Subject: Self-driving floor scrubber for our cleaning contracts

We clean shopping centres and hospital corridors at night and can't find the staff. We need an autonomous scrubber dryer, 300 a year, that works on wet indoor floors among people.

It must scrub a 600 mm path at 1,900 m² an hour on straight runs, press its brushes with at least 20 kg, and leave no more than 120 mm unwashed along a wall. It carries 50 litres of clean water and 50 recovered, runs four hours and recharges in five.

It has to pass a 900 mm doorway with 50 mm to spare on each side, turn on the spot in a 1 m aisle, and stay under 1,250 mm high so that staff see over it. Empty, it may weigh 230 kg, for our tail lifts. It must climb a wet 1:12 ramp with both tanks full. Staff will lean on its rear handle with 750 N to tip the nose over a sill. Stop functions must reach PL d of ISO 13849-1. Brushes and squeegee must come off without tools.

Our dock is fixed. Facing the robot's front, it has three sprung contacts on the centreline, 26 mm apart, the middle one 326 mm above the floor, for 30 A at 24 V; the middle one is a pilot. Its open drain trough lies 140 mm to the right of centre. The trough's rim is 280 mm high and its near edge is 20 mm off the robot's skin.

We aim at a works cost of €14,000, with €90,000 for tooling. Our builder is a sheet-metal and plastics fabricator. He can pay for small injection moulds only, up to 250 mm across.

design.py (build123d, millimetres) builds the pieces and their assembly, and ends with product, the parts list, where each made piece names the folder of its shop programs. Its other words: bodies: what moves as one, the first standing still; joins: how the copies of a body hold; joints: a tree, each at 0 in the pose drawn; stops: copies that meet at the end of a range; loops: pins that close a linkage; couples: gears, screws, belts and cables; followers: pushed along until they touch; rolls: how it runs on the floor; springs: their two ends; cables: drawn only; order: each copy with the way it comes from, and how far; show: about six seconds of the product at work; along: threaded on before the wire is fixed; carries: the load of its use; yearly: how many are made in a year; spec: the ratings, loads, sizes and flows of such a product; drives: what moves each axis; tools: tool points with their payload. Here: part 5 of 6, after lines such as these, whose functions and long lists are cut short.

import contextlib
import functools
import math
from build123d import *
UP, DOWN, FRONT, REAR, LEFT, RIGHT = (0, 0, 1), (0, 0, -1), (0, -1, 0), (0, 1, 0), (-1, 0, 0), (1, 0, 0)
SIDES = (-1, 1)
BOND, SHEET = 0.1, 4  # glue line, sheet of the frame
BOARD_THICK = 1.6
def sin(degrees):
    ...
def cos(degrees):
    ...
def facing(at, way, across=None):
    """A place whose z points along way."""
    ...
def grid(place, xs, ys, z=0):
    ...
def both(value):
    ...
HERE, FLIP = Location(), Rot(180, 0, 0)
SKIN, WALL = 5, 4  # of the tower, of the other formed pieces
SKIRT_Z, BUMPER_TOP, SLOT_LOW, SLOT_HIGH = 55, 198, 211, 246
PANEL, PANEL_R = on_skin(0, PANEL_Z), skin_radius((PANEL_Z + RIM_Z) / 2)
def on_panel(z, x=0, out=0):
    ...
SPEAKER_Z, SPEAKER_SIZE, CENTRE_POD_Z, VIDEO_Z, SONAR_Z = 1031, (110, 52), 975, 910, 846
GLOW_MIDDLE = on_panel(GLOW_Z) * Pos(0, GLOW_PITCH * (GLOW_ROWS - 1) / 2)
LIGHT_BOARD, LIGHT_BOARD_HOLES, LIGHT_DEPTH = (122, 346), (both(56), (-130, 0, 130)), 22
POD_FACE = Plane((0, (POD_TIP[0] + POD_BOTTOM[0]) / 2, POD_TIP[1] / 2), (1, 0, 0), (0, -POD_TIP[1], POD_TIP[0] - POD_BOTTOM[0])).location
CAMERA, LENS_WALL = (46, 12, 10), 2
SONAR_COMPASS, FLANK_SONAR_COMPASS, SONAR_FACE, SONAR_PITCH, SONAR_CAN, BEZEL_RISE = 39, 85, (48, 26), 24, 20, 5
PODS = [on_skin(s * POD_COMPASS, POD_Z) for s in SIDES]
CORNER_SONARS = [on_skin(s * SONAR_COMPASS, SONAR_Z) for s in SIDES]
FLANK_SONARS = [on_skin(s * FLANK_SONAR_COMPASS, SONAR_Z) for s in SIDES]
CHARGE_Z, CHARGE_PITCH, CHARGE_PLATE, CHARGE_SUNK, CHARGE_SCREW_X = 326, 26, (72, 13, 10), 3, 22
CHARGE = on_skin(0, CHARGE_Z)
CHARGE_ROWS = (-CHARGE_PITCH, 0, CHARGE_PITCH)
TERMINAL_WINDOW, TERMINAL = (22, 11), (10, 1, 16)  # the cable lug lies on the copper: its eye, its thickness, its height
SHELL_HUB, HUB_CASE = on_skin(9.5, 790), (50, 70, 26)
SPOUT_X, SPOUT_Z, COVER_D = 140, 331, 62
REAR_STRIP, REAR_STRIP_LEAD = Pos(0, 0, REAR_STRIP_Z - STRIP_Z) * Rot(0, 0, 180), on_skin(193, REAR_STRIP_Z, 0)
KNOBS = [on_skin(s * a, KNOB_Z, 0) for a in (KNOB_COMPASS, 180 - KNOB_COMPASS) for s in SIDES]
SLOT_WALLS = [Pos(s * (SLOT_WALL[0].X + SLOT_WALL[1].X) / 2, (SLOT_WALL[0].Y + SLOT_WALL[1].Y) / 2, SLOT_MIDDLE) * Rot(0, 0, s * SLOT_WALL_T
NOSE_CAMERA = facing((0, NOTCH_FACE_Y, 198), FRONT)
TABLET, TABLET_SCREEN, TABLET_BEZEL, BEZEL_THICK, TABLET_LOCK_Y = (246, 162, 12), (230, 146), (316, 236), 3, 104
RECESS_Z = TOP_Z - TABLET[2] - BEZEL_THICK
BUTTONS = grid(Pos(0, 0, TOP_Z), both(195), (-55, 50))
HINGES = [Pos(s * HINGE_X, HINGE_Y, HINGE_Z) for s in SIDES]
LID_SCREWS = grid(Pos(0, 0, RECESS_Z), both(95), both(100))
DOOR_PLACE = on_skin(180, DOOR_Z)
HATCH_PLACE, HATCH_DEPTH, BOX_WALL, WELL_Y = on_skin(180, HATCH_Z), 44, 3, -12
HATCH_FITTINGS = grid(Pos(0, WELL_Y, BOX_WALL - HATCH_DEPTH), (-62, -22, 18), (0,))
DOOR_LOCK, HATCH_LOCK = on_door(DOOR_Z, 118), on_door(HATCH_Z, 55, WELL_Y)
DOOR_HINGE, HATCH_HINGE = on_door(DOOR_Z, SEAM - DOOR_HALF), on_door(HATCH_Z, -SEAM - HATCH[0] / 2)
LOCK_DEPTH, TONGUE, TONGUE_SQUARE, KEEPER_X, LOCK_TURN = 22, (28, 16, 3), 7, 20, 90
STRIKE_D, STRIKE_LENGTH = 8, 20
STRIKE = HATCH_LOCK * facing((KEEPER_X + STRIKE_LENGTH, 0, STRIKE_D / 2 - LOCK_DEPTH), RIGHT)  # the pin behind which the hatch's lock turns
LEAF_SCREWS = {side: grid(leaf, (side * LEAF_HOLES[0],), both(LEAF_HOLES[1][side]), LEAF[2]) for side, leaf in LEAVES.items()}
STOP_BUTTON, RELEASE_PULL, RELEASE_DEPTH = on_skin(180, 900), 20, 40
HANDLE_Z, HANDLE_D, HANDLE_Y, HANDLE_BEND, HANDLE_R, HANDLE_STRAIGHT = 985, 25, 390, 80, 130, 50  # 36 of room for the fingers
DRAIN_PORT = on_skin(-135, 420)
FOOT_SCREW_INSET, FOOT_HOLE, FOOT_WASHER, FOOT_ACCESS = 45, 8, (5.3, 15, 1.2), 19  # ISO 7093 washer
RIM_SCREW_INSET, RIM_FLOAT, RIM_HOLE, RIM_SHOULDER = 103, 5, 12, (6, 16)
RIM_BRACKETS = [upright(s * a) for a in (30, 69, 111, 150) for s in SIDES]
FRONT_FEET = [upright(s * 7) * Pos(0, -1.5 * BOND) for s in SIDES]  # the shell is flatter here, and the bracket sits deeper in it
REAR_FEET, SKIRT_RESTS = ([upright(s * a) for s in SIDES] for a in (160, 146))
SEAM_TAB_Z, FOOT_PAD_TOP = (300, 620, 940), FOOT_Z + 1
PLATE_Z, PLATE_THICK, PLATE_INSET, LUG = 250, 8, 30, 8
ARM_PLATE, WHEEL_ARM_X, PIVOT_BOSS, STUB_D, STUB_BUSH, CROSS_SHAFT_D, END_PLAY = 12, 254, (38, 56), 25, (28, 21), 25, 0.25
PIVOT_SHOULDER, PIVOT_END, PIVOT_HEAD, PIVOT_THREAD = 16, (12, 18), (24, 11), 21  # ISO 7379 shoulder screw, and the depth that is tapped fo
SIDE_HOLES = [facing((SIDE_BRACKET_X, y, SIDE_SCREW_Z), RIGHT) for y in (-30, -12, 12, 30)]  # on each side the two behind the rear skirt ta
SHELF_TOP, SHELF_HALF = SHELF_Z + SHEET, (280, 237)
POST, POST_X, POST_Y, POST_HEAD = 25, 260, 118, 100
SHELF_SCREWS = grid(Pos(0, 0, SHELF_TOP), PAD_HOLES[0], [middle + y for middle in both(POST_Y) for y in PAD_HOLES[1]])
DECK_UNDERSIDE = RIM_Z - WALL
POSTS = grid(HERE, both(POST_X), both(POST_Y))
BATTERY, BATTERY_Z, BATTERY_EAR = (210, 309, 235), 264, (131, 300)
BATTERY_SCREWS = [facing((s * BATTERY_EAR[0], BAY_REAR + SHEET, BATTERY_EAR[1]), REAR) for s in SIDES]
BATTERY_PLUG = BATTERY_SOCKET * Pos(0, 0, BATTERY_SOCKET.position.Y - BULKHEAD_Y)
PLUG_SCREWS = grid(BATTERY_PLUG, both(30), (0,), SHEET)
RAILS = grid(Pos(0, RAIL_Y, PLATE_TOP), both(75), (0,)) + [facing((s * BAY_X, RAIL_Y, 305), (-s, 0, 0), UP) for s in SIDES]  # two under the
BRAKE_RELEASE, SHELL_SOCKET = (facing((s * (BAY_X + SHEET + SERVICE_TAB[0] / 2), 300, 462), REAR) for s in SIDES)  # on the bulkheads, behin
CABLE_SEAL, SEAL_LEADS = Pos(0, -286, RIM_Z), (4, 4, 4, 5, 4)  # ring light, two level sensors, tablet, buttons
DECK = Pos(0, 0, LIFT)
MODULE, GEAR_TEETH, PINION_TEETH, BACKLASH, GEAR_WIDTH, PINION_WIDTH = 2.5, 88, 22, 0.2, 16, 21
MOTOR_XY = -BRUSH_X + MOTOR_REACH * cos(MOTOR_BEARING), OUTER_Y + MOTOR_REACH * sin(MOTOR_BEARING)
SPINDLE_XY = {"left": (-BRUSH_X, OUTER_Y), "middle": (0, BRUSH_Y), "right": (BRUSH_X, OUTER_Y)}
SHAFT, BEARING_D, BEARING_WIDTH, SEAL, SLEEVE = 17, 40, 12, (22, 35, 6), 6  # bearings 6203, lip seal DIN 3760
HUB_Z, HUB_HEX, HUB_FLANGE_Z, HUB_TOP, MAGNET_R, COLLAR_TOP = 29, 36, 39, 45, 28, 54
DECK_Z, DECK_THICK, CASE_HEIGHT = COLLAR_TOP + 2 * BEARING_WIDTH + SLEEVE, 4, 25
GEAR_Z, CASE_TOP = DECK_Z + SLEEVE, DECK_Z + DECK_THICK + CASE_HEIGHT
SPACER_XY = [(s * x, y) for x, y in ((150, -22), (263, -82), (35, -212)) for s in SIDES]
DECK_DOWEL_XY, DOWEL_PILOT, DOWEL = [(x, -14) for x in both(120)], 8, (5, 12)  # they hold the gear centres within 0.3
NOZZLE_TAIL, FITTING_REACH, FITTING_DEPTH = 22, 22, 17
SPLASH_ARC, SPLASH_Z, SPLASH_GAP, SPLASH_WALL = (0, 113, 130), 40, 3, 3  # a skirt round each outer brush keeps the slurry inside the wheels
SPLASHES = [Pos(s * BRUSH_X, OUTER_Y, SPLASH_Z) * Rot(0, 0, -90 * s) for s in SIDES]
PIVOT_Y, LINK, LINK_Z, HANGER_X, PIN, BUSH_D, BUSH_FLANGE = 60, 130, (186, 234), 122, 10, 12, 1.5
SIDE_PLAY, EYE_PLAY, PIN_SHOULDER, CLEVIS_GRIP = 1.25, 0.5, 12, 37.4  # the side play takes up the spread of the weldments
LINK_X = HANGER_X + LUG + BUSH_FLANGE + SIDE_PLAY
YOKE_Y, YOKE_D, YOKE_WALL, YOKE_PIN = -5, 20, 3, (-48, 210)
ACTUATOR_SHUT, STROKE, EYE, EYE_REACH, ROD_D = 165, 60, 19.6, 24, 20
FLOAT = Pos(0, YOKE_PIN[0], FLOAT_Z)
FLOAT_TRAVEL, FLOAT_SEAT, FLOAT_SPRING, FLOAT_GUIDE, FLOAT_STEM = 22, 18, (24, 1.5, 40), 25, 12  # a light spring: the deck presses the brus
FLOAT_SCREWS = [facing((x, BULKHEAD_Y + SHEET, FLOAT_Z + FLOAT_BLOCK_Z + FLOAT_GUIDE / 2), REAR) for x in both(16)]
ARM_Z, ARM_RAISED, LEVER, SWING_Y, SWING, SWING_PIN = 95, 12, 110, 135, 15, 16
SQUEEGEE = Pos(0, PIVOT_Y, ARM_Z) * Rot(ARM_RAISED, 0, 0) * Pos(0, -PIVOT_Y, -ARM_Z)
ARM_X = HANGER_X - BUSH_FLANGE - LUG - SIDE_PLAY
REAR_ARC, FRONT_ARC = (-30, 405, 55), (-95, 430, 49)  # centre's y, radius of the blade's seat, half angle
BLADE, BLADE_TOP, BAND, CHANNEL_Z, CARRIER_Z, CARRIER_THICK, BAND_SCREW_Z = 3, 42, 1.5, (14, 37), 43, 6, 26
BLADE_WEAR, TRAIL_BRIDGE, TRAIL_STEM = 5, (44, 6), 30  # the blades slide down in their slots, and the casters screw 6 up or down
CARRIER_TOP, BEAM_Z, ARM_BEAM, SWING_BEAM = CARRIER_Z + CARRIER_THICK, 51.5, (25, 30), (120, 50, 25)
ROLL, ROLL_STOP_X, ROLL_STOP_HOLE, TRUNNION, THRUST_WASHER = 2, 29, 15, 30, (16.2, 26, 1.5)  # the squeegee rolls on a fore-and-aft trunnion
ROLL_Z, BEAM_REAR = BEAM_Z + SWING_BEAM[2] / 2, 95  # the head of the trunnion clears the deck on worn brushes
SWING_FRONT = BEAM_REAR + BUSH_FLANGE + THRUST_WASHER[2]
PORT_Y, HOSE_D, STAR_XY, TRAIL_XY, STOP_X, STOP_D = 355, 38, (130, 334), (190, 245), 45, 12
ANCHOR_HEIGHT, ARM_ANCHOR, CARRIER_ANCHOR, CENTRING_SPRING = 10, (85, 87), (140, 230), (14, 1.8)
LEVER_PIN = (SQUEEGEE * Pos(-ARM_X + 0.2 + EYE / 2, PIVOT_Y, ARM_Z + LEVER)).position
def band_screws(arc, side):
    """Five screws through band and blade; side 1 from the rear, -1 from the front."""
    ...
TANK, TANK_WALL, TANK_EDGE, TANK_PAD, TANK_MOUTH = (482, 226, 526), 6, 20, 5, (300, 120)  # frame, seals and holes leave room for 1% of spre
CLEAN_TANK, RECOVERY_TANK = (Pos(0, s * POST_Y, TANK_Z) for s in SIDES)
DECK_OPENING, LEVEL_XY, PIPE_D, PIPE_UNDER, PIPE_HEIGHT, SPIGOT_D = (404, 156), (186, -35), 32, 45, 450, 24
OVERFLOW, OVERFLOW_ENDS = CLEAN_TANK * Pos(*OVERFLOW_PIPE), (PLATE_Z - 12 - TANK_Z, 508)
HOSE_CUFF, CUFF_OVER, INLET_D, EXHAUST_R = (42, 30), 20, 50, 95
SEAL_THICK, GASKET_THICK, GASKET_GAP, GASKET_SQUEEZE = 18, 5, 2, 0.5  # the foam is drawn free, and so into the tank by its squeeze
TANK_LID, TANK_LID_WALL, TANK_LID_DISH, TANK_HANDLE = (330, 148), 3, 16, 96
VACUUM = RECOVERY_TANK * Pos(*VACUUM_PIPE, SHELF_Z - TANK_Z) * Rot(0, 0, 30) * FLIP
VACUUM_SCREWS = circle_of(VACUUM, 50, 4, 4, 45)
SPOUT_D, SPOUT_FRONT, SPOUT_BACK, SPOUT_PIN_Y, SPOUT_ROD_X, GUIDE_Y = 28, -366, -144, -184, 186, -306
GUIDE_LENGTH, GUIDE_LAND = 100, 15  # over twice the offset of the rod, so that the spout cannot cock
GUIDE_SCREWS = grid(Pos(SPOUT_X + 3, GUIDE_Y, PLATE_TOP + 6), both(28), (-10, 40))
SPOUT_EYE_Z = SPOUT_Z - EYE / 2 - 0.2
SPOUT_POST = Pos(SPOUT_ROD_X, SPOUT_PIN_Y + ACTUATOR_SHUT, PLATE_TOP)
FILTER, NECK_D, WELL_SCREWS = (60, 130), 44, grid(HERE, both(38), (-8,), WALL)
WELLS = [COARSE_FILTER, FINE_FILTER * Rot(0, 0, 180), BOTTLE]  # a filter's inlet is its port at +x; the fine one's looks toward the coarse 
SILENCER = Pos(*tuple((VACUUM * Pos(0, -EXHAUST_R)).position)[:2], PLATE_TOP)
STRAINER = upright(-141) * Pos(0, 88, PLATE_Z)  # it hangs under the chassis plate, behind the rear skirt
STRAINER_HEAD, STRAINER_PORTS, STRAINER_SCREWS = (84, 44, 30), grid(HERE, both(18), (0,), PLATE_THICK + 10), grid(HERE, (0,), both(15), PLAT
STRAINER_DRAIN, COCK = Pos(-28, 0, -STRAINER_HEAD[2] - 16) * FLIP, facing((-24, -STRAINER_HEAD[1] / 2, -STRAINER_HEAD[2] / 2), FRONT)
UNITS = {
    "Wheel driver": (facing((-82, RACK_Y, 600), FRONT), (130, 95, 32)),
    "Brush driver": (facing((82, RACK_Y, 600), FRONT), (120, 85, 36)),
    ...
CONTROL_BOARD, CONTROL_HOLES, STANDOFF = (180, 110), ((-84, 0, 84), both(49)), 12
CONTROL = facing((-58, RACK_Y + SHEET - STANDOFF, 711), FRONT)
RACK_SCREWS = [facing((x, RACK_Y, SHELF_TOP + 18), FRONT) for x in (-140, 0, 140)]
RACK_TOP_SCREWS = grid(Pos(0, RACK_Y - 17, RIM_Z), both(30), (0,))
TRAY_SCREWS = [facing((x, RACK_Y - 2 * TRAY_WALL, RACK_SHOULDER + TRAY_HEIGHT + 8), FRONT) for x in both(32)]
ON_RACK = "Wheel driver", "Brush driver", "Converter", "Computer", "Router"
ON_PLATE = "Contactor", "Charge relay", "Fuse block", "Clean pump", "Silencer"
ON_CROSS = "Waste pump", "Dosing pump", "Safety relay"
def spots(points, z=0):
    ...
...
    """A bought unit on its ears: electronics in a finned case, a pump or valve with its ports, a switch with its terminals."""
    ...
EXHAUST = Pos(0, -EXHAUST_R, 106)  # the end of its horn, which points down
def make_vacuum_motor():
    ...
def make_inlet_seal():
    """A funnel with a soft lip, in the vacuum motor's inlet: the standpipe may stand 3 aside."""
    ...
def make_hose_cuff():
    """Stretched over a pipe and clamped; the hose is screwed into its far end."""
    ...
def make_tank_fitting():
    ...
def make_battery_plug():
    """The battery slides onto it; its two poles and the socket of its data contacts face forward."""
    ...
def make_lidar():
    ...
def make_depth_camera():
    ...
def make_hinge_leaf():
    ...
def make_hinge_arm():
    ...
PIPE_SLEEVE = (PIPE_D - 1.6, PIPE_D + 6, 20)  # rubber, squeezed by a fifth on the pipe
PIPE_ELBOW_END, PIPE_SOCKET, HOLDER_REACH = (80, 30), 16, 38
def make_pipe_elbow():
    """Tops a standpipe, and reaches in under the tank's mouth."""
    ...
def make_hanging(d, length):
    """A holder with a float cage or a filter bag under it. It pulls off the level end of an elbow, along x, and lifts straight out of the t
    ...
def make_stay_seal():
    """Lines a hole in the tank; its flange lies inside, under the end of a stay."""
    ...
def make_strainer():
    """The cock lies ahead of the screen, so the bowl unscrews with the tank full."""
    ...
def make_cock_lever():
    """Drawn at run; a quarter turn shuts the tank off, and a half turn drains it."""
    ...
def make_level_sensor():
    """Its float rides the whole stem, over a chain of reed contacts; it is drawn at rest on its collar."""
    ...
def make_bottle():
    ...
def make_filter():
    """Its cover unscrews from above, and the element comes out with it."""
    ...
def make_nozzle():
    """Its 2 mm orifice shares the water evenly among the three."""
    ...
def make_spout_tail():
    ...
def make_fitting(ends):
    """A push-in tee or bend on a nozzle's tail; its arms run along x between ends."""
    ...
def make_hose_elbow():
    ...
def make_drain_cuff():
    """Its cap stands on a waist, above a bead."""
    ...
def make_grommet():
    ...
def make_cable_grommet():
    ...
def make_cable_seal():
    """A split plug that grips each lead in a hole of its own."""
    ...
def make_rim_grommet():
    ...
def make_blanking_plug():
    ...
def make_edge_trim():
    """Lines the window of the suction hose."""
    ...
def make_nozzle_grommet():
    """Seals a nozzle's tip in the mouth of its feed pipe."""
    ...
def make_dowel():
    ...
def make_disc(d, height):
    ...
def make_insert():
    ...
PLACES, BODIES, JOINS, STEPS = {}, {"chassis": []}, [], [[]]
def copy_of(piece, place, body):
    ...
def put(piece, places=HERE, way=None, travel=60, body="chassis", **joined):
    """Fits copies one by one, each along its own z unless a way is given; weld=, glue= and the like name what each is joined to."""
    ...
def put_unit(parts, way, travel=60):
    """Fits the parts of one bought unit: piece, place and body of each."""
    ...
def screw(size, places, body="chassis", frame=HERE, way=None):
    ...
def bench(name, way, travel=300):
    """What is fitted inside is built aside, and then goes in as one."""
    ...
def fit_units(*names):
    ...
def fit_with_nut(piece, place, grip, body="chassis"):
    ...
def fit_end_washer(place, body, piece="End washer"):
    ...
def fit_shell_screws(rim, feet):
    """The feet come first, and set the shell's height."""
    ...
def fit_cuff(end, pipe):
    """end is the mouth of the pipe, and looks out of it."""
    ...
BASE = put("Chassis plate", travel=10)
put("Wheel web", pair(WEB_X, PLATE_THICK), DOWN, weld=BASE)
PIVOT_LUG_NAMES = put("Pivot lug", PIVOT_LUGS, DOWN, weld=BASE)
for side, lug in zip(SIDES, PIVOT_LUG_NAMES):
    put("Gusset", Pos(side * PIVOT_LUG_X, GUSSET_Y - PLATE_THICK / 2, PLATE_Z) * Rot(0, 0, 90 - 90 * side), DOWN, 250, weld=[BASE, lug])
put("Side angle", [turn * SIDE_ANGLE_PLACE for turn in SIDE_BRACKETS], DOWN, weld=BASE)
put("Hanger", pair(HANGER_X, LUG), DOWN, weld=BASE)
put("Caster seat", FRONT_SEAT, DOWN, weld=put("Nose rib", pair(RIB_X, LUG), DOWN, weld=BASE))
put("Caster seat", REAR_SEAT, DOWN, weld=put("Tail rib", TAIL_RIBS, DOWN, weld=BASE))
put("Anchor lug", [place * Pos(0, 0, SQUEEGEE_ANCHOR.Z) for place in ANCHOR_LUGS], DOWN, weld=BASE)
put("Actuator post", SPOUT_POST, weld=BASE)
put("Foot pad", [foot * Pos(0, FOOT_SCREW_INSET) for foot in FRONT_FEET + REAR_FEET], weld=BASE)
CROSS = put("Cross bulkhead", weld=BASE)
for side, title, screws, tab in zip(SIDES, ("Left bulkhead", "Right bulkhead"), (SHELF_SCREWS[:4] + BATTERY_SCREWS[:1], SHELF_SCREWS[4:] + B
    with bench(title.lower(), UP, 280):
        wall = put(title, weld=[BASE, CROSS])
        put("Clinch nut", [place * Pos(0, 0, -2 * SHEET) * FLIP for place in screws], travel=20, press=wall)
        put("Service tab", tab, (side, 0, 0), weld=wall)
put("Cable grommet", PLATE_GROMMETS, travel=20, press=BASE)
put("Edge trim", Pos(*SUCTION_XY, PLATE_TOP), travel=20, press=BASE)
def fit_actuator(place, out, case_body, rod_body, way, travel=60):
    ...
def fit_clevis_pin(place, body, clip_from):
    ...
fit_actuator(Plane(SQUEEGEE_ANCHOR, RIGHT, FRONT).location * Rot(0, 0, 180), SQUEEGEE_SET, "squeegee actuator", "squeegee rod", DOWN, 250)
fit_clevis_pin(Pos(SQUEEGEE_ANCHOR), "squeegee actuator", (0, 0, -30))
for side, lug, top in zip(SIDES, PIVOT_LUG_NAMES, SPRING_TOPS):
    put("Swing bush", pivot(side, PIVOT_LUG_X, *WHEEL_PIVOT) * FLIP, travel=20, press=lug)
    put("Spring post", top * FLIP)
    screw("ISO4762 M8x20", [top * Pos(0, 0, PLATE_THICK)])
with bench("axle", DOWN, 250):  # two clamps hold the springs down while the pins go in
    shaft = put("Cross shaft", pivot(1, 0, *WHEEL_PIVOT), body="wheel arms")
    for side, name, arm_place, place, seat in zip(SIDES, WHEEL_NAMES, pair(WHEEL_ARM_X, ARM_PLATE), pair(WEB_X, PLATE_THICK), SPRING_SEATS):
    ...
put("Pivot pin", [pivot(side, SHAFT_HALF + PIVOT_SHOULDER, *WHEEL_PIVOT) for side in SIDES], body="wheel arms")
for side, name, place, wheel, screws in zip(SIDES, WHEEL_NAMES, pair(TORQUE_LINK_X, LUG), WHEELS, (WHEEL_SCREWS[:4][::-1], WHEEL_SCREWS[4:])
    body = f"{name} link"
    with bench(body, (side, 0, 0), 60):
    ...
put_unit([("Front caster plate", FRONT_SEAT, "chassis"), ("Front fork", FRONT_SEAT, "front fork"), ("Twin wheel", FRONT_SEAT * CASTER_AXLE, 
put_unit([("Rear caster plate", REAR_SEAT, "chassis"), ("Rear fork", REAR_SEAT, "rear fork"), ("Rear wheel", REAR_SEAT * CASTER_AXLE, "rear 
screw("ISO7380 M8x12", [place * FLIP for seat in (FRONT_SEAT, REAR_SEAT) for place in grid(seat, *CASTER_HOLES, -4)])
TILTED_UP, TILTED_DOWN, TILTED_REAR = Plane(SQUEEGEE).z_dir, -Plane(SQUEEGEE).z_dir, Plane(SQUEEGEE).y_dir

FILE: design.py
with bench("squeegee arm", DOWN):
    beam = put("Arm beam", SQUEEGEE, body="arm")
    cheeks = [put(title, SQUEEGEE * place, (side, 0, 0), body="arm", weld=beam) for side, title, place in zip(SIDES, ("Arm lever", "Arm cheek"), pair(ARM_X, LUG))]
    for side, cheek in zip(SIDES, cheeks):
        put("Link bush", pivot(side, ARM_X + LUG, PIVOT_Y, ARM_Z), body="arm", press=cheek)
    roll_axis = SQUEEGEE * ROLL_AXIS
    put("Swing bush", [roll_axis, roll_axis * Pos(0, 0, -ARM_BEAM[0]) * FLIP], body="arm", press=beam)
    put("Short anchor", [SQUEEGEE * place for place in ARM_ANCHORS], body="arm")
    ROLL_SCREW, = screw("ISO4762 M8x20", [ROLL_STOP], "arm", SQUEEGEE)
    put("Thrust washer", roll_axis * Pos(0, 0, BUSH_FLANGE), body="swing beam")
    with bench("swing beam", TILTED_REAR, 60):
        ends = [SQUEEGEE * Pos(0, SWING_Y, BEAM_Z + SWING_BEAM[2]), SQUEEGEE * Pos(0, SWING_Y, BEAM_Z) * FLIP]
        put("Swing bush", ends, body="swing beam", press=put("Swing beam", SQUEEGEE, body="swing beam"))
    put("Trunnion", SQUEEGEE * facing((0, SWING_FRONT - TRUNNION, ROLL_Z), FRONT), body="swing beam")
    with bench("carrier", TILTED_DOWN, 100):
        carrier = put("Carrier", SQUEEGEE, body="squeegee")
        put("Swing pin", SQUEEGEE * Pos(0, SWING_Y), body="squeegee", weld=carrier)  # this and the stop pins are plug-welded from below
        put("Stop pin", [SQUEEGEE * stop * Pos(0, 0, 1 - CARRIER_THICK) for stop in STOPS], body="squeegee", weld=carrier)
        put("Short anchor", [SQUEEGEE * place for place in CARRIER_ANCHORS], body="squeegee")
        for name, place in zip(("left", "right"), (SQUEEGEE * trail for trail in TRAILS)):
            put("Trail bridge", place * Pos(0, 0, CARRIER_THICK), body="squeegee", weld=carrier)
            put_unit([("Trail stem", place, "squeegee"), ("Trail fork", place, f"{name} trail fork"), ("Trail wheel", place * TRAIL_AXLE, f"{name} trail roller")], TILTED_DOWN)
            put("Lock nut", place * Pos(0, 0, CARRIER_THICK + TRAIL_BRIDGE[1]), travel=25, body="squeegee")
    fit_end_washer(SQUEEGEE * Pos(0, SWING_Y, SWING_TOP), "squeegee")
    CENTRING = [put("Centring spring", SQUEEGEE * facing(a + (b - a).normalized() * SPRING_HOOK, (b - a).normalized(), (b - a).cross(Vector(UP))), [(side * 30, 0, 0)], body="arm") for side, (a, b) in zip(SIDES, SPRING_ENDS)]

put("Link pin", [pivot(side, HANGER_X - PIN_SHOULDER, PIVOT_Y, ARM_Z) * FLIP for side in SIDES], travel=24)
put("Actuator pin", pivot(1, 20 - ARM_X, LEVER_PIN.Y, LEVER_PIN.Z), travel=30, body="arm")

# The squeegee
with bench("squeegee", TILTED_DOWN):
    crescent = put("Squeegee plate", SQUEEGEE, body="squeegee")
    for title in ("Rear wall", "Front wall"):
        put(title, SQUEEGEE, TILTED_DOWN, body="squeegee", weld=crescent)  # in stitches, from the middle outward
    suction_port = put("Suction port", SQUEEGEE * Pos(0, PORT_Y, CARRIER_Z), body="squeegee", weld=crescent)
    for title, arc, side in (("Rear", REAR_ARC, 1), ("Front", FRONT_ARC, -1)):
        for layer in ("blade", "band"):
            put(f"{title} {layer}", SQUEEGEE, TILTED_REAR * side, body="squeegee")
        screw("ISO7380 M4x8", band_screws(arc, side), "squeegee", SQUEEGEE)
put("Star knob", [SQUEEGEE * place for place in STARS], travel=20, body="squeegee")
ELBOW = SQUEEGEE * Pos(0, PORT_Y, CARRIER_Z + 10) * Rot(0, 0, -12)
put("Hose elbow", ELBOW, travel=25, body="squeegee", press=suction_port)

# The brush deck
LIFT_ACTUATOR = FLOAT * FLIP
with bench("deck", DOWN, 400):
    deck_plate = put("Deck plate", DECK, body="deck")
    put("Gear case", DECK, body="deck", weld=deck_plate)
    feed_pipes = put("Feed pipe", [DECK * place for place in FEED_PIPES], DOWN, body="deck", weld=deck_plate)
    put("Splash wall", [DECK * place for place in SPLASHES], DOWN, body="deck", weld=deck_plate)  # in stitches, from inside
    for place, pipe in zip(FEED_PIPES, feed_pipes):
        put("Nozzle grommet", DECK * place, body="deck", press=pipe)
    for place in SPLASHES:
        for layer in ("skirt", "band"):
            put(f"Splash {layer}", DECK * place, DOWN, 100, "deck")
        screw("ISO7380 M4x8", band_screws(SPLASH_ARC, 1), "deck", DECK * place)
    put("Deck dowel", [DECK * place for place in spots(DECK_DOWEL_XY, DECK_Z + DECK_THICK)], body="deck", glue=deck_plate)  # with retaining compound
    for place in spots(SPACER_XY, DECK_Z):
        put("Deck spacer", DECK * place * Pos(0, 0, DECK_THICK), body="deck")
        screw("ISO7380 M6x12", [place * FLIP], "deck", DECK)
    for name, seat in HOUSINGS.items():
        body, seat, spin = f"{name} brush", DECK * seat, DECK * Pos(*SPINDLE_XY[name]) * Rot(0, 0, GEAR_TURNS[name])
        with bench(f"{name} spindle", DOWN):
            housing = put("Bearing housing", seat, body="deck")
            put("Lip seal", seat * Pos(0, 0, SEAL_Z), body="deck", press=housing)
            put("Dowel", [seat * dowel * Pos(0, 0, -DOWEL[1]) for dowel in HOUSING_DOWELS], body="deck", press=housing)
            spindle = put("Spindle", spin, DOWN, 100, body)
            for z in (COLLAR_TOP, DECK_Z - BEARING_WIDTH):
                outer, inner = put_unit([("Outer ring", seat * Pos(0, 0, z), "deck"), ("Inner ring", spin * Pos(0, 0, z), body)], UP, 80)
                JOINS += [[outer, housing, "press"], [inner, spindle, "press"]]
                put("Bearing sleeve", spin * Pos(0, 0, z + BEARING_WIDTH), body=body)
            put("Key", [spin * key for key in SPINDLE_KEYS], body=body)
        screw("ISO4762 M4x12", HOUSING_SCREWS[name], "deck", DECK)
        put("Gear hub", spin * Pos(0, 0, GEAR_Z + HUB_TOP) * FLIP, UP, body=body)
        put("Spur gear", spin, body=body)
        hub = put("Brush hub", spin, DOWN, body=body)
        put("Magnet", [spin * magnet for magnet in MAGNETS], DOWN, body=body, glue=hub)
        fit_end_washer(spin * Pos(0, 0, GEAR_Z + GEAR_WIDTH), body, "Gear washer")
        put("Hub cone", spin, DOWN, body=body)
        screw("ISO7380 M5x12", [spin * Pos(0, 0, CONE_SEAT) * FLIP], body)
    with bench("deck cover", UP):
        cover = put("Deck cover", DECK, body="deck")
        put("Deck lug", [DECK * place for place in pair(HANGER_X, LUG)], body="deck", weld=cover)
        put("Case gasket", DECK, DOWN, body="deck", glue=cover)
        with bench("yoke", UP):
            tube = put("Yoke tube", pivot(1, -LINK_X, YOKE_Y, LINK_Z[1]), body="yoke")
            put("Yoke lug", Pos(-EYE / 2 - 0.2 - LUG, 0), LEFT, 200, "yoke", weld=tube)
            arms = [put("Yoke arm", place * Pos(0, 0, LINK_Z[1]), (side, 0, 0), body="yoke", weld=tube) for side, place in zip(SIDES, pair(LINK_X, LUG))]
            for side, arm in zip(SIDES, arms):
                put("Link bush", [pivot(side, LINK_X, y, LINK_Z[1]) * FLIP for y in (PIVOT_Y, PIVOT_Y - LINK)], body="yoke", press=arm)
        for side, name, place in zip(SIDES, ("left link", "right link"), pair(LINK_X, LUG)):
            with bench(name, (side, 0, 0), 60):
                link = put("Lift link", place * Pos(0, 0, LINK_Z[0]), body=name)
                put("Link bush", [pivot(side, LINK_X, y, LINK_Z[0]) * FLIP for y in (PIVOT_Y, PIVOT_Y - LINK)], body=name, press=link)
        put("Link pin", [pivot(side, HANGER_X + LUG + PIN_SHOULDER, PIVOT_Y - LINK, z) for side in SIDES for z in LINK_Z], travel=24, body="deck")
        pinion = DECK * Pos(*MOTOR_XY) * Rot(0, 0, PINION_TURN)
        put_unit([("Brush motor", DECK * MOTOR, "deck"), ("Motor shaft", pinion, "brush rotor")], UP, 150)
        screw("ISO7380 M6x12", MOTOR_SCREWS, "deck", DECK)
        put("Key", pinion * PINION_KEY, body="brush rotor")
        put("Pinion", pinion, DOWN, body="brush rotor")
        fit_end_washer(pinion * Pos(0, 0, PINION_Z + PINION_SUNK[1]) * FLIP, "brush rotor")
        for title, place in zip(("Hose tee", "Hose tee", "Hose bend"), (DECK * seat for seat in NOZZLE_SEATS)):
            nozzle = put("Nozzle", place, body="deck")
            put("Nozzle nut", place * Pos(0, 0, -DECK_THICK) * FLIP, body="deck")
            put(title, place * Pos(0, 0, NOZZLE_TAIL), travel=20, body="deck", press=nozzle)  # its collet grips the stem and its O-ring seals
    screw("ISO7380 M6x12", spots(SPACER_XY, CASE_TOP + DECK_THICK), "deck", DECK)
for side in SIDES:
    put("Link pin", [pivot(side, HANGER_X + LUG + PIN_SHOULDER, PIVOT_Y, z) for z in reversed(LINK_Z)], [(side * 24, 0, 0), (0, 0, -250)])
with bench("lift actuator", UP, 400):
    fit_actuator(LIFT_ACTUATOR, 0, "lift actuator", "lift rod", UP)
    put("Float plunger", FLOAT, body="plunger")
    fit_clevis_pin(FLOAT, "plunger", (0, -30, 0))
    put("Float spring", FLOAT * Pos(0, 0, FLOAT_SEAT), travel=80, body="plunger")
put("Actuator pin", pivot(1, 20 - EYE / 2 - 0.2, *YOKE_PIN), [(200, 0, 0), (0, -450, 0)], body="yoke")
put("Float guide", FLOAT, travel=100)
screw("ISO4762 M6x16", FLOAT_SCREWS)
FLOAT_WASHER = fit_end_washer(FLOAT * Pos(0, 0, PLUNGER_TOP), "plunger")

# The lower floor: power, pumps, valves and the discharge unit
fit_units(*ON_PLATE, "Solenoid valve", "Diverter valve")
fit_cuff(SILENCER * Pos(0, 0, UNITS["Silencer"][1][2] + HOSE_CUFF[1]), "Silencer-1")
put("Battery rail", RAILS, travel=20)
screw("ISO7380 M4x8", RAIL_SCREWS)
put("Battery plug", BATTERY_PLUG, travel=20)
screw("ISO7380 M4x8", PLUG_SCREWS)
put("Spout guide", travel=100)
screw("ISO4762 M4x12", GUIDE_SCREWS)
with bench("spout", [(0, GUIDE_LENGTH + 14, 0), (0, 0, 25), (260, 0, 0)]):
    spout = put("Spout", SPOUT, body="spout")
    put("Spout lug", way=RIGHT, body="spout", weld=spout)
    put("Spout tail", facing((SPOUT_X, SPOUT_BACK, SPOUT_Z), REAR), body="spout", glue=spout)
# This actuator hangs on a pin at each end; it lies parallel to the spout, so case and rod count with chassis and spout
fit_actuator(Plane((SPOUT_ROD_X, SPOUT_PIN_Y + ACTUATOR_SHUT, SPOUT_Z), UP, FRONT).location * Rot(0, 0, 180), 0, "chassis", "spout", [(0, 0, 5), (150, 0, 0)])
put("Actuator pin", Pos(SPOUT_ROD_X, SPOUT_PIN_Y, SPOUT_EYE_Z + 20), travel=30, body="spout")
put("Actuator pin", SPOUT_POST * Pos(0, 0, POST_HEIGHT + 20), travel=30)
fit_units(*ON_CROSS)
put_unit([("Strainer", STRAINER, "chassis"), ("Cock lever", STRAINER * COCK, "cock lever")], DOWN, 22)
screw("ISO7380 M5x16", STRAINER_SCREWS, frame=STRAINER)
put_unit([("Release head", BRAKE_RELEASE, "chassis"), ("Release knob", BRAKE_RELEASE, "release knob")], REAR)
put("Panel nut", BRAKE_RELEASE * Pos(0, 0, -SHEET) * FLIP, travel=RELEASE_DEPTH)
fit_with_nut("Shell socket", SHELL_SOCKET, SHEET)

# The lidar slot
with bench("lidar slot", FRONT, 400):
    floor = put("Slot floor")
    nose = put("Camera nose", way=DOWN, glue=floor)
    put("Depth camera", NOSE_CAMERA * Pos(0, 0, -LENS_WALL - BOND), DOWN, glue=nose)
    housing = put("Lidar housing", glue=floor)
    put("Lidar", LIDAR, DOWN, 100)
    screw("ISO4762 M4x12", LIDAR_SCREWS)
    for title in ("Left cheek", "Right cheek"):
        put(title, glue=floor)
    walls = put("Slot wall", SLOT_WALLS, UP, glue=floor)
    put("Slot ceiling", glue=[housing, *walls])
screw("TAPPING 4.2x22", SLOT_SCREWS + CHEEK_SCREWS)

# The upper frame, the tanks and the electronics
with bench("upper frame", UP):
    shelf = put("Shelf")
    for post in POSTS:
        put("Post cap" if post.position.Y < 0 else "Handle socket", post * Pos(0, 0, DECK_UNDERSIDE - POST_HEAD), weld=put("Post", post * Pos(0, 0, SHELF_TOP), weld=shelf))
    with bench("vacuum motor", DOWN, 60):
        vacuum = put("Vacuum motor", VACUUM)
        put("Inlet seal", VACUUM, UP, press=vacuum)
        fit_cuff(VACUUM * EXHAUST, vacuum)
    screw("ISO4762 M4x8", VACUUM_SCREWS)
screw("ISO7380 M6x12", SHELF_SCREWS)
for title, place, spigots in (("Clean tank", CLEAN_TANK, SPIGOTS[:2]), ("Recovery tank", RECOVERY_TANK, SPIGOTS[2:])):
    put("Tank pad", place * Pos(0, 0, -TANK_PAD), glue=shelf)
    with bench(title.lower(), UP, 850):
        vessel = put(title, place)
        put("Tank spigot", spigots, DOWN, weld=vessel)  # spigots and pipes are hot-gas welded all round
        for dimple in (place * dimple for dimple in DIMPLES):
            put("Stay seal", dimple, [Plane(dimple).z_dir * -80, (0, 0, 400)], press=vessel)
        for stay in (place * stay for stay in STAYS):  # it is let down upright through the mouth, and turned level
            put("Tank stay", stay, UP, 480)
            STEPS[-1][-1]["turn"] = {"at": stay.position, "axis": RIGHT, "angle": 90}
            for end in (stay * turn * Pos(0, 0, TANK[1] / 2 - DIMPLE_DEPTH) for turn in (HERE, FLIP)):
                put("Stay washer", end)
                screw("ISO7380 M8x25", [end * Pos(0, 0, STAY_WASHER[2])])
        put("Tank fitting", [spigot * Pos(0, 0, -SPIGOT_UNDER) * FLIP for spigot in spigots], travel=20)
        if title == "Clean tank":
            put("Overflow pipe", OVERFLOW * Pos(0, 0, OVERFLOW_ENDS[0]), DOWN, 550, weld=vessel)
        else:
            pipes = put("Standpipe", [pipe * Pos(0, 0, -PIPE_UNDER) for pipe in PIPES[:2]], DOWN, 500, weld=vessel)
            stub = put("Drain stub", PIPES[2] * Pos(0, 0, TANK_WALL - DRAIN_STUB), DOWN, weld=vessel)
            for pipe, name in zip(PIPES[1:], (pipes[1], stub)):
                fit_cuff(pipe * Pos(0, 0, -PIPE_UNDER) * FLIP, name)
            for piece, sleeve, pipe, turn, standpipe in zip(("Float cage", "Filter bag"), ("Float sleeve", "Bag sleeve"), PIPES, (0, 205), pipes):
                top, inward = pipe * Pos(0, 0, PIPE_HEIGHT) * Rot(0, 0, turn), Vector(cos(turn), sin(turn))
                elbow = put("Pipe elbow", top, [(0, 0, PIPE_SOCKET + 0.5), inward * 80, (0, 0, 120)], weld=standpipe)
                end = top * Pos(PIPE_ELBOW_END[0], 0, PIPE_ELBOW_END[1])
                _, grip = put_unit([(piece, end, "chassis"), (sleeve, end * facing((0, 0, 0), LEFT), "chassis")], [inward * (PIPE_SLEEVE[2] + 2), (0, 0, 200)])
                JOINS.append([grip, elbow, "press"])
        put("Level sensor", place * Pos(*LEVEL_XY, TANK[2]), travel=500)
        for piece, depth in (("Sensor gasket", TANK_WALL), ("Panel nut", TANK_WALL + 1.7)):
            put(piece, place * Pos(*LEVEL_XY, TANK[2] - depth) * FLIP, [(0, 0, -490), (-LEVEL_XY[0], 0, 0), (0, 0, 550)])
with bench("rack", FRONT):
    rack = put("Rack")
    put("Standoff", STANDOFFS, REAR, press=rack)  # self-clinching
    fit_units(*ON_RACK)
    put("Drip tray", way=FRONT)
    screw("ISO7380 M4x8", TRAY_SCREWS)
    put("Control board", CONTROL)
    screw("ISO7380 M3x6", grid(CONTROL, *CONTROL_HOLES, BOARD_THICK))
screw("ISO7380 M4x8", RACK_SCREWS)
with bench("top plate", UP):
    top_plate = put("Top plate")
    for hinge in HINGES:
        put_unit([("Hinge leaf", hinge, "chassis"), ("Hinge arm", hinge, "lid")], DOWN, 100)
    put("Tank seal", [Pos(0, side * POST_Y, DECK_UNDERSIDE - SEAL_THICK) for side in SIDES], DOWN, glue=top_plate)
    for title, well in zip(("Coarse filter", "Fine filter", "Bottle"), WELLS):
        housing = put(title, well, DOWN)
        put("Neck seal", well * Pos(0, 0, WALL), travel=20, press=housing)
        screw("ISO7380 M5x12", WELL_SCREWS, frame=well)
    screw("ISO7380 M5x10", HINGE_WING_SCREWS)
    put("Cable seal", CABLE_SEAL, travel=20, press=top_plate)
    put("Rim grommet", RIM_SCREWS, travel=20, press=top_plate)
screw("ISO7380 M8x16", POST_SCREWS[::2])
screw("ISO7380 M4x8", RACK_TOP_SCREWS)


def fit_insert(place, host, body="chassis"):
    put("Insert", place * Pos(0, 0, -0.3), body=body, press=host)  # melted in hot


def fit_sonar(bezel, sensor, place, skin):
    put(sensor, place * Pos(0, 0, BEZEL_RISE - 2 + BOND), glue=put(bezel, place, glue=skin))


def fit_pod(piece, place, skin):
    with bench(f"{piece.lower()} {len(PLACES.get(piece, [])) + 1}", Plane(place).z_dir, 60):
        cover = put(piece, place, glue=skin)
        put("Depth camera", place * POD_FACE * Pos(0, 0, -LENS_WALL - BOND), -Plane(place).z_dir, glue=cover)


def fit_tongue(place, body):
    put("Lock tongue", place, -Plane(place).z_dir, 20, body)
    screw("ISO7380 M5x8", [place * Pos(0, 0, TONGUE_Z) * FLIP], body)


def hang_door(piece, place, butt, lock, with_tongue=False):
    """A door with its hinge and its quarter-turn lock."""
    body, out = piece.lower(), Plane(place).z_dir
    with bench(body, out, 100):
        put(piece, place, body=body)
        put_unit([("Shell leaf", place * butt, "chassis"), ("Door leaf", place * butt, body)], out)
        screw("TAPPING 2.9x6.5", LEAF_SCREWS[1], body, place * butt)
        put_unit([("Cam lock", place * lock, body), ("Lock barrel", place * lock, f"{body} lock")], Plane(place * lock).z_dir)
        put("Panel nut", place * lock * Pos(0, 0, -SKIN - 0.2) * FLIP, travel=LOCK_DEPTH + 4, body=body)
        if with_tongue:
            fit_tongue(place * lock, f"{body} lock")
    screw("TAPPING 2.9x6.5", LEAF_SCREWS[-1], frame=place * butt)  # their points stay inside the wall


# The front shell; sensors and loudspeaker are bedded in silicone, and can be cut free from outside
with bench("front shell", FRONT, 500):
    front = put("Front shell")
    for piece, places in (("Rim bracket", RIM_BRACKETS[:4]), ("Foot bracket", FRONT_FEET)):
        for place in places:
            put(piece, place, Plane(place).y_dir, glue=front)
    for side in SIDES:
        put("Seam tab", [seam_place(side, z) for z in SEAM_TAB_Z], (-side, 0, 0), glue=front)
    panel_frame = put("Panel frame", PANEL, REAR, glue=front)
    panel = put("Front panel", PANEL, glue=panel_frame)
    put("Diffuser", PANEL * GLOW_MIDDLE, -Plane(PANEL).z_dir, glue=panel)
    put("Light rail", [PANEL * GLOW_MIDDLE * Rot(0, 0, turn) for turn in (0, 180)], -Plane(PANEL).z_dir, glue=panel_frame)
    put("Light board", PANEL * GLOW_MIDDLE * Pos(0, 0, -LIGHT_DEPTH - BOARD_THICK), -Plane(PANEL).z_dir)
    screw("TAPPING 2.9x9.5", LIGHT_SCREWS, frame=PANEL)
    put("Speaker", PANEL * on_panel(SPEAKER_Z, out=-16), glue=panel)
    put("Speaker cover", PANEL * on_panel(SPEAKER_Z), glue=panel)
    put("Video camera", PANEL * on_panel(VIDEO_Z), glue=panel)
    fit_pod("Centre pod", CENTRE_POD_PLACE, panel)
    fit_sonar("Panel bezel", "Panel sonar", PANEL * on_panel(SONAR_Z), panel)
    for pod_place, corner, flank in zip(PODS, CORNER_SONARS, FLANK_SONARS):
        fit_pod("Pod", pod_place, front)
        fit_sonar("Corner bezel", "Sonar", corner, front)
        fit_sonar("Flank bezel", "Sonar", flank, front)
    with bench("charge block", REAR, 100):
        put("Charge block", CHARGE, glue=front)
        put("Charging plate", [CHARGE * Pos(0, row, -CHARGE_SUNK - CHARGE_PLATE[2]) for row in CHARGE_ROWS])
        screw("ISO4762 M4x8", CHARGE_SCREWS, frame=CHARGE)
        lugs = [CHARGE * Pos(0, row, -CHARGE_SUNK - CHARGE_PLATE[2]) * FLIP for row in CHARGE_ROWS]
        put("Cable lug", lugs, travel=20)
        screw("ISO4762 M5x6", [lug * Pos(0, 0, TERMINAL[1]) for lug in lugs])
    put("Shell hub", SHELL_HUB, REAR, glue=front)
fit_shell_screws(RIM_SCREWS[:4], FOOT_SCREWS)
put("Blanking plug", [foot * Pos(0, FOOT_SCREW_INSET, SLOT_LOW) for foot in FRONT_FEET], [(0, 0, 8), (0, -80, 0)], press=floor)
put("Outlet cover", SPOUT, body="spout", glue=spout)

# The battery, which is changed through its door, and the rear shell. The shell is wired on the bench to one plug, which is mated and parted through the door;
# the drain hose is led through its port, and the cuff passes the hole once the grommet is out.
put("Battery", Pos(0, 0, BATTERY_Z), REAR, 420)
screw("ISO7380 M6x12", BATTERY_SCREWS)

with bench("rear shell", REAR, 500):
    rear = put("Rear shell")
    for piece, places in (("Rim bracket", RIM_BRACKETS[4:]), ("Foot bracket", REAR_FEET)):
        for place in places:
            put(piece, place, Plane(place).y_dir, glue=rear)
    put("Door keeper", DOOR_PLACE * DOOR_LOCK, FRONT, glue=rear)
    hang_door("Battery door", DOOR_PLACE, DOOR_HINGE, DOOR_LOCK)
    fit_tongue(DOOR_PLACE * DOOR_LOCK, "battery door lock")
    with bench("switch box", FRONT, 100):
        case = put("Switch box", HATCH_PLACE, glue=rear)
        for title, place in zip(("Power switch", "Charge socket", "Service port"), HATCH_FITTINGS):
            fit_with_nut(title, HATCH_PLACE * place, BOX_WALL)
    hang_door("Hatch", HATCH_PLACE, HATCH_HINGE, HATCH_LOCK, with_tongue=True)
    put("Hatch keeper", HATCH_PLACE * STRIKE, [Plane(HATCH_PLACE * STRIKE).z_dir * STRIKE_LENGTH, (0, -100, 0)], glue=case)
    fit_with_nut("Stop button", STOP_BUTTON, SKIN + 0.2)
    put("Grommet", DRAIN_PORT, press=rear)
    put("Drain cuff", CLIP, [(-8, 80, 0)], clamp=put("Hose clip", CLIP, LEFT, glue=rear))
STEPS[-1][-1]["put"].append(copy_of("Shell plug", SHELL_SOCKET, "chassis"))  # it comes in on the shell's leads
JOINS.append(["Shell plug-1", "Shell socket-1", "press"])  # a push fit; its latch is not drawn
fit_shell_screws(RIM_SCREWS[4:], REAR_FOOT_SCREWS)
with bench("handlebar", REAR):
    bar = put("Handlebar")
    put("Handle plug", [facing((side * POST_X, POST_Y + SOCKET_FACE, HANDLE_Z), REAR) for side in SIDES], FRONT, weld=bar)
screw("ISO4762 M8x90", POST_SCREWS[1::2])

# Light ring and lid; the tank lids lift off by hand
put("Ring light", glue=top_plate)
put("Splash strip", glue=top_plate)
put("Light ring", glue=top_plate)
for title, place in (("Clean tank", CLEAN_TANK), ("Recovery tank", RECOVERY_TANK)):
    seat = place * Pos(0, 0, TANK[2] + GASKET_THICK - GASKET_SQUEEZE)
    with bench(f"{title.lower()} lid", UP, 100):
        put("Lid gasket", seat * Pos(0, 0, -GASKET_THICK), DOWN, glue=put("Tank lid", seat), rests=f"{title}-1")
        put("Tank handle", seat * Pos(0, 0, TANK_LID_WALL - TANK_LID_DISH))
        put("Sealing washer", [seat * place for place in TANK_HANDLE_SCREWS])
        screw("ISO7380 M5x12", [place * Pos(0, 0, 1) for place in TANK_HANDLE_SCREWS], frame=seat)
put("Lid frame", body="lid")
screw("ISO7380 M5x12", HINGE_FOOT_SCREWS, "lid")
with bench("lid", UP, 100):
    lid = put("Lid", body="lid")
    put("Grip", way=DOWN, body="lid", glue=lid)
    for title, place in zip(("Push button", "Push button", "Start button", "Push button"), BUTTONS):
        fit_with_nut(title, place, WALL, "lid")
    fit_insert(TABLET_LOCK * Pos(0, 0, -BEZEL_THICK), put("Tablet cradle", body="lid", glue=lid), "lid")
screw("ISO7380 M5x10", LID_SCREWS, "lid")
put("Tablet", Pos(0, 0, RECESS_Z), body="lid")
put("Tablet bezel", body="lid")
put("Key lock", TABLET_LOCK * Pos(0, 0, BOND), body="lid")

# Brushes, skirt and bumper
for name, at in SPINDLE_XY.items():
    number = list(SPINDLE_XY).index(name)
    spin = DECK * Pos(*at) * Rot(0, 0, GEAR_TURNS[name])
    _, ring = put_unit([("Brush", spin, f"{name} brush"), ("Brush ring", spin * Pos(0, 0, HUB_FLANGE_Z - BRUSH_RING[2]), f"{name} brush")], DOWN)
    JOINS += [[f"Magnet-{3 * number + k}", ring, "magnet"] for k in (1, 2, 3)]
for turn, screws in zip(SIDE_BRACKETS, (SIDE_HOLES[2:], SIDE_HOLES[:2])):
    put("Side bracket", turn, DOWN, 150)
    screw("ISO7380 M6x12", screws, frame=turn)
with bench("rear skirt", REAR, 450):
    apron = put("Rear skirt")
    for rest in SKIRT_RESTS:
        put("Skirt bracket", rest, Plane(rest).y_dir, glue=apron)
    put("Bumper strip", REAR_STRIP, REAR, glue=apron)
    for knob, turn in zip(KNOBS[2:], (0, 180)):
        put("Knob pad", knob * Rot(0, 0, turn), -Plane(knob).z_dir, glue=apron)
with bench("bumper", FRONT, 450):
    bumper = put("Bumper")
    put("Bumper rest", way=REAR, glue=bumper)
    put("Bumper pad", [BUMPER_PAD, Pos(-2 * BUMPER_PAD.position.X, 0) * BUMPER_PAD * Rot(0, 180, 0)], REAR, glue=bumper)
    put("Bumper strip", way=FRONT, glue=bumper)
    for knob, turn in zip(KNOBS[:2], (180, 0)):
        put("Knob pad", knob * Rot(0, 0, turn), -Plane(knob).z_dir, glue=bumper)
put("Side knob", KNOBS)


def copies(name, piece):
    return [place * piece for place in PLACES[name]]


if __name__ == "__main__":
    assembly = Compound(children=[
        *copies("Chassis plate", make_chassis_plate()),  # Chassis plate
        *copies("Wheel web", make_wheel_web()),  # Wheel web
        *copies("Pivot lug", make_pivot_lug()),  # Pivot lug
        *copies("Gusset", make_gusset()),  # Gusset
        *copies("Side angle", make_side_angle()),  # Side angle
        *copies("Hanger", make_hanger()),  # Hanger
        *copies("Nose rib", make_nose_rib()),  # Nose rib
        *copies("Caster seat", make_caster_seat()),  # Caster seat
        *copies("Tail rib", make_tail_rib()),  # Tail rib
        *copies("Anchor lug", make_anchor_lug()),  # Anchor lug
        *copies("Actuator post", make_actuator_post()),  # Actuator post
        *copies("Foot pad", make_foot_pad()),  # Foot pad
        *copies("Cross bulkhead", make_cross_bulkhead()),  # Cross bulkhead
        *copies("Left bulkhead", make_left_bulkhead()),  # Left bulkhead
        *copies("Clinch nut", make_clinch_nut()),  # Clinch nut
        *copies("Right bulkhead", make_right_bulkhead()),  # Right bulkhead
        *copies("Service tab", make_service_tab()),  # Service tab
        *copies("Cable grommet", make_cable_grommet()),  # Cable grommet
        *copies("Edge trim", make_edge_trim()),  # Edge trim
        *copies("Spring post", make_spring_post()),  # Spring post
        *copies("Cross shaft", make_cross_shaft()),  # Cross shaft
        *copies("Wheel arm", make_wheel_arm()),  # Wheel arm
        *copies("Pivot boss", make_pivot_boss()),  # Pivot boss
        *copies("Arm bush", make_bush(STUB_D, *STUB_BUSH)),  # Arm bush
        *copies("Hub carrier", make_hub_carrier()),  # Hub carrier
        *copies("Carrier stub", make_carrier_stub()),  # Carrier stub
        *copies("Stub washer", make_ring(*STUB_WASHER)),  # Stub washer
        *copies("Torque link", make_torque_link()),  # Torque link
        *copies("Spring seat", make_spring_seat()),  # Spring seat
        *copies("Wheel spring", make_wheel_spring()),  # Wheel spring
        *copies("Pivot pin", make_shoulder_screw(PIVOT_SHOULDER, SWING_PIN, PIVOT_END, PIVOT_HEAD)),  # Pivot pin
        *copies("Wheel stator", make_wheel_stator()),  # Wheel stator
        *copies("Wheel rotor", make_wheel_rotor()),  # Wheel rotor
        *copies("Tyre", make_tyre()),  # Tyre
        *copies("Cap screw M8x20", make_screw("ISO4762 M8x20")),  # Cap screw M8x20
        *copies("Front caster plate", make_caster_plate()),  # Front caster plate
        *copies("Front fork", make_front_fork()),  # Front fork
        *copies("Twin wheel", make_twin_wheel()),  # Twin wheel
        *copies("Rear caster plate", make_caster_plate()),  # Rear caster plate
        *copies("Rear fork", make_rear_fork()),  # Rear fork
        *copies("Rear wheel", make_caster_wheel()),  # Rear wheel
        *copies("Button screw M8x12", make_screw("ISO7380 M8x12")),  # Button screw M8x12
        *copies("Actuator", make_actuator()),  # Actuator
        *copies("Actuator rod", make_actuator_rod()),  # Actuator rod
        *copies("Clevis pin", make_clevis_pin()),  # Clevis pin
        *copies("Clip", make_e_clip()),  # Clip
        *copies("Arm beam", make_arm_beam()),  # Arm beam
        *copies("Arm lever", make_arm_lever()),  # Arm lever
        *copies("Arm cheek", make_arm_cheek()),  # Arm cheek
        *copies("Link bush", make_bush(PIN, BUSH_D, LUG)),  # Link bush
        *copies("Swing bush", make_bush(SWING_PIN, SWING_BUSH_D, 12)),  # Swing bush
        *copies("Short anchor", make_anchor(ANCHOR_HEIGHT)),  # Short anchor
        *copies("Thrust washer", make_ring(*THRUST_WASHER)),  # Thrust washer
        *copies("Swing beam", make_swing_beam()),  # Swing beam
        *copies("Trunnion", make_shoulder_screw(TRUNNION, SWING_PIN, PIVOT_END, PIVOT_HEAD)),  # Trunnion
        *copies("Carrier", make_carrier()),  # Carrier
        *copies("Swing pin", make_swing_pin()),  # Swing pin
        *copies("Stop pin", make_stop_pin()),  # Stop pin
        *copies("Trail bridge", make_trail_bridge()),  # Trail bridge
        *copies("Trail stem", make_trail_stem()),  # Trail stem
        *copies("Trail fork", make_trail_fork()),  # Trail fork
        *copies("Trail wheel", make_caster_wheel(TRAIL_D, 13.6, 5.1)),  # Trail wheel
        *copies("Lock nut", make_nut(8, 13, 6.8, 2.4)),  # Lock nut
        *copies("End washer", make_ring(5.3, 22, 2)),  # End washer
        *copies("Button screw M5x12", make_screw("ISO7380 M5x12")),  # Button screw M5x12
        *copies("Centring spring", make_centring_spring()),  # Centring spring
        *copies("Link pin", make_shoulder_screw(PIN_SHOULDER)),  # Link pin
        *copies("Actuator pin", make_shoulder_screw(20)),  # Actuator pin
        *copies("Squeegee plate", make_squeegee_plate()),  # Squeegee plate
        *copies("Rear wall", make_rear_wall()),  # Rear wall
        *copies("Front wall", make_front_wall()),  # Front wall
        *copies("Suction port", make_suction_port()),  # Suction port
        *copies("Rear blade", make_rear_blade()),  # Rear blade
        *copies("Rear band", make_rear_band()),  # Rear band
        *copies("Button screw M4x8", make_screw("ISO7380 M4x8")),  # Button screw M4x8
        *copies("Front blade", make_front_blade()),  # Front blade
        *copies("Front band", make_front_band()),  # Front band
        *copies("Star knob", make_star_knob()),  # Star knob
        *copies("Hose elbow", make_hose_elbow()),  # Hose elbow
        *copies("Deck plate", make_deck_plate()),  # Deck plate
        *copies("Gear case", make_gear_case()),  # Gear case
        *copies("Feed pipe", make_feed_pipe()),  # Feed pipe
        *copies("Splash wall", make_splash_wall()),  # Splash wall
        *copies("Splash skirt", make_splash_skirt()),  # Splash skirt
        *copies("Splash band", make_splash_band()),  # Splash band
        *copies("Nozzle grommet", make_nozzle_grommet()),  # Nozzle grommet
        *copies("Deck dowel", make_deck_dowel()),  # Deck dowel
        *copies("Deck spacer", make_deck_spacer()),  # Deck spacer
        *copies("Button screw M6x12", make_screw("ISO7380 M6x12")),  # Button screw M6x12
        *copies("Bearing housing", make_bearing_housing()),  # Bearing housing
        *copies("Lip seal", make_ring(SEAL[0], SEAL[1] + 0.25, SEAL[2])),  # Lip seal
        *copies("Dowel", make_dowel()),  # Dowel
        *copies("Spindle", make_spindle()),  # Spindle
        *copies("Outer ring", make_ring(24.5, BEARING_D, BEARING_WIDTH)),  # Outer ring
        *copies("Inner ring", make_ring(SHAFT, 24.4, BEARING_WIDTH)),  # Inner ring
        *copies("Bearing sleeve", make_bearing_sleeve()),  # Bearing sleeve
        *copies("Key", make_key()),  # Key
        *copies("Cap screw M4x12", make_screw("ISO4762 M4x12")),  # Cap screw M4x12
        *copies("Gear hub", make_brush_hub()),  # Gear hub
        *copies("Spur gear", make_spur_gear()),  # Spur gear
        *copies("Brush hub", make_brush_hub()),  # Brush hub
        *copies("Magnet", make_disc(10, 3)),  # Magnet
        *copies("Gear washer", make_ring(5.3, 40, 2)),  # Gear washer
        *copies("Hub cone", make_hub_cone()),  # Hub cone
        *copies("Deck cover", make_deck_cover()),  # Deck cover
        *copies("Deck lug", make_deck_lug()),  # Deck lug
        *copies("Case gasket", make_case_gasket()),  # Case gasket
        *copies("Yoke tube", make_yoke_tube()),  # Yoke tube
        *copies("Yoke lug", make_yoke_lug()),  # Yoke lug
        *copies("Yoke arm", make_lift_link()),  # Yoke arm
        *copies("Lift link", make_lift_link()),  # Lift link
        *copies("Brush motor", make_brush_motor()),  # Brush motor
        *copies("Motor shaft", make_motor_shaft()),  # Motor shaft
        *copies("Pinion", make_pinion()),  # Pinion
        *copies("Nozzle", make_nozzle()),  # Nozzle
        *copies("Nozzle nut", make_nut(10, 16, 5)),  # Nozzle nut
        *copies("Hose tee", make_fitting(both(FITTING_REACH))),  # Hose tee
        *copies("Hose bend", make_fitting((-FITTING_REACH, 0))),  # Hose bend
        *copies("Float plunger", make_float_plunger()),  # Float plunger
        *copies("Float spring", make_float_spring()),  # Float spring
        *copies("Float guide", make_float_guide()),  # Float guide
        *copies("Cap screw M6x16", make_screw("ISO4762 M6x16")),  # Cap screw M6x16
        *copies("Contactor", make_unit("Contactor")),  # Contactor
        *copies("Charge relay", make_unit("Charge relay")),  # Charge relay
        *copies("Fuse block", make_unit("Fuse block")),  # Fuse block
        *copies("Clean pump", make_unit("Clean pump")),  # Clean pump
        *copies("Silencer", make_unit("Silencer")),  # Silencer
        *copies("Waste pump", make_unit("Waste pump")),  # Waste pump
        *copies("Button screw M4x6", make_screw("ISO7380 M4x6")),  # Button screw M4x6
        *copies("Dosing pump", make_unit("Dosing pump")),  # Dosing pump
        *copies("Solenoid valve", make_unit("Solenoid valve")),  # Solenoid valve
        *copies("Diverter valve", make_unit("Diverter valve")),  # Diverter valve
        *copies("Safety relay", make_unit("Safety relay")),  # Safety relay
        *copies("Hose cuff", make_hose_cuff()),  # Hose cuff
        *copies("Battery rail", make_battery_rail()),  # Battery rail
        *copies("Battery plug", make_battery_plug()),  # Battery plug
        *copies("Spout guide", make_spout_guide()),  # Spout guide
        *copies("Spout", make_spout()),  # Spout
        *copies("Spout lug", make_spout_lug()),  # Spout lug
        *copies("Spout tail", make_spout_tail()),  # Spout tail
        *copies("Strainer", make_strainer()),  # Strainer
        *copies("Cock lever", make_cock_lever()),  # Cock lever
        *copies("Button screw M5x16", make_screw("ISO7380 M5x16")),  # Button screw M5x16
        *copies("Shell socket", make_stud(22, SOCKET_DEPTH, *SOCKET_HEAD)),  # Shell socket
        *copies("Shell plug", make_shell_plug()),  # Shell plug
        *copies("Side bracket", make_side_bracket()),  # Side bracket
        *copies("Slot floor", make_slot_floor()),  # Slot floor
        *copies("Camera nose", make_camera_nose()),  # Camera nose
        *copies("Depth camera", make_depth_camera()),  # Depth camera
        *copies("Lidar housing", make_lidar_housing()),  # Lidar housing
        *copies("Lidar", make_lidar()),  # Lidar
        *copies("Left cheek", make_left_cheek()),  # Left cheek
        *copies("Right cheek", make_right_cheek()),  # Right cheek
        *copies("Slot wall", make_slot_wall()),  # Slot wall
        *copies("Slot ceiling", make_slot_ceiling()),  # Slot ceiling
        *copies("Tapping screw 4.2x22", make_screw("TAPPING 4.2x22")),  # Tapping screw 4.2x22
        *copies("Shelf", make_shelf()),  # Shelf
        *copies("Post", make_post()),  # Post
        *copies("Post cap", make_post_cap()),  # Post cap
        *copies("Handle socket", make_handle_socket()),  # Handle socket
        *copies("Vacuum motor", make_vacuum_motor()),  # Vacuum motor
        *copies("Inlet seal", make_inlet_seal()),  # Inlet seal
        *copies("Cap screw M4x8", make_screw("ISO4762 M4x8")),  # Cap screw M4x8
        *copies("Tank pad", make_tank_pad()),  # Tank pad
        *copies("Clean tank", make_clean_tank()),  # Clean tank
        *copies("Tank spigot", make_tank_spigot()),  # Tank spigot
        *copies("Tank stay", make_tank_stay()),  # Tank stay
        *copies("Stay seal", make_stay_seal()),  # Stay seal
        *copies("Stay washer", make_ring(*STAY_WASHER)),  # Stay washer
        *copies("Button screw M8x25", make_screw("ISO7380 M8x25")),  # Button screw M8x25
        *copies("Tank fitting", make_tank_fitting()),  # Tank fitting
        *copies("Overflow pipe", make_overflow_pipe()),  # Overflow pipe
        *copies("Level sensor", make_level_sensor()),  # Level sensor
        *copies("Sensor gasket", make_ring(22, 30, 2)),  # Sensor gasket
        *copies("Panel nut", make_nut(22, 27, 4)),  # Panel nut
        *copies("Recovery tank", make_recovery_tank()),  # Recovery tank
        *copies("Standpipe", make_standpipe()),  # Standpipe
        *copies("Drain stub", make_drain_stub()),  # Drain stub
        *copies("Pipe elbow", make_pipe_elbow()),  # Pipe elbow
        *copies("Float cage", make_hanging(56, 95)),  # Float cage
        *copies("Float sleeve", make_ring(*PIPE_SLEEVE)),  # Float sleeve
        *copies("Filter bag", make_hanging(72, 95)),  # Filter bag
        *copies("Bag sleeve", make_ring(*PIPE_SLEEVE)),  # Bag sleeve
        *copies("Rack", make_rack()),  # Rack
        *copies("Standoff", make_ring(3, 4.2, STANDOFF)),  # Standoff
        *copies("Wheel driver", make_unit("Wheel driver")),  # Wheel driver
        *copies("Brush driver", make_unit("Brush driver")),  # Brush driver
        *copies("Converter", make_unit("Converter")),  # Converter
        *copies("Computer", make_unit("Computer")),  # Computer
        *copies("Router", make_unit("Router")),  # Router
        *copies("Drip tray", make_drip_tray()),  # Drip tray
        *copies("Control board", make_control_board()),  # Control board
        *copies("Button screw M3x6", make_screw("ISO7380 M3x6")),  # Button screw M3x6
        *copies("Top plate", make_top_plate()),  # Top plate
        *copies("Hinge leaf", make_hinge_leaf()),  # Hinge leaf

        *copies("Hinge arm", make_hinge_arm()),  # Hinge arm
        *copies("Tank seal", make_tank_seal()),  # Tank seal
        *copies("Coarse filter", make_filter()),  # Coarse filter
        *copies("Fine filter", make_filter()),  # Fine filter
        *copies("Bottle", make_bottle()),  # Bottle
        *copies("Neck seal", make_ring(NECK_D - 1, NECK_D + 12, 4)),  # Neck seal
        *copies("Cable seal", make_cable_seal()),  # Cable seal
        *copies("Rim grommet", make_rim_grommet()),  # Rim grommet
        *copies("Button screw M5x10", make_screw("ISO7380 M5x10")),  # Button screw M5x10
        *copies("Button screw M8x16", make_screw("ISO7380 M8x16")),  # Button screw M8x16
        *copies("Rear shell", make_rear_shell()),  # Rear shell
        *copies("Rim bracket", make_rim_bracket()),  # Rim bracket
        *copies("Foot bracket", make_foot_bracket()),  # Foot bracket
        *copies("Door keeper", make_door_keeper()),  # Door keeper
        *copies("Shell leaf", make_door_leaf(-1)),  # Shell leaf
        *copies("Door leaf", make_door_leaf(1)),  # Door leaf
        *copies("Tapping screw 2.9x6.5", make_screw("TAPPING 2.9x6.5")),  # Tapping screw 2.9x6.5
        *copies("Cam lock", make_cam_lock()),  # Cam lock
        *copies("Lock barrel", make_lock_barrel()),  # Lock barrel
        *copies("Lock tongue", make_lock_tongue()),  # Lock tongue
        *copies("Button screw M5x8", make_screw("ISO7380 M5x8")),  # Button screw M5x8
        *copies("Hatch keeper", make_hatch_keeper()),  # Hatch keeper
        *copies("Insert", make_insert()),  # Insert
        *copies("Switch box", make_switch_box()),  # Switch box
        *copies("Power switch", make_stud(22, 22, 30, 16)),  # Power switch
        *copies("Charge socket", make_stud(22, 22, 32, 10)),  # Charge socket
        *copies("Service port", make_stud(22, 22, 28, 8)),  # Service port
        *copies("Stop button", make_stop_button()),  # Stop button
        *copies("Release head", make_release_head()),  # Release head
        *copies("Release knob", make_release_knob()),  # Release knob
        *copies("Grommet", make_grommet()),  # Grommet
        *copies("Hose clip", make_hose_clip()),  # Hose clip
        *copies("Drain cuff", make_drain_cuff()),  # Drain cuff
        *copies("Button screw M5x20", make_screw("ISO7380 M5x20")),  # Button screw M5x20
        *copies("Foot washer", make_ring(*FOOT_WASHER)),  # Foot washer
        *copies("Rim screw", make_shoulder_screw(RIM_SHOULDER[1], RIM_SHOULDER[0], (5, LUG), (10, 4.5))),  # Rim screw
        *copies("Blanking plug", make_blanking_plug()),  # Blanking plug
        *copies("Handlebar", make_handlebar()),  # Handlebar
        *copies("Handle plug", make_handle_plug()),  # Handle plug
        *copies("Cap screw M8x90", make_screw("ISO4762 M8x90")),  # Cap screw M8x90
        *copies("Front shell", make_front_shell()),  # Front shell
        *copies("Seam tab", make_seam_tab()),  # Seam tab
        *copies("Panel frame", make_panel_frame()),  # Panel frame
        *copies("Front panel", make_front_panel()),  # Front panel
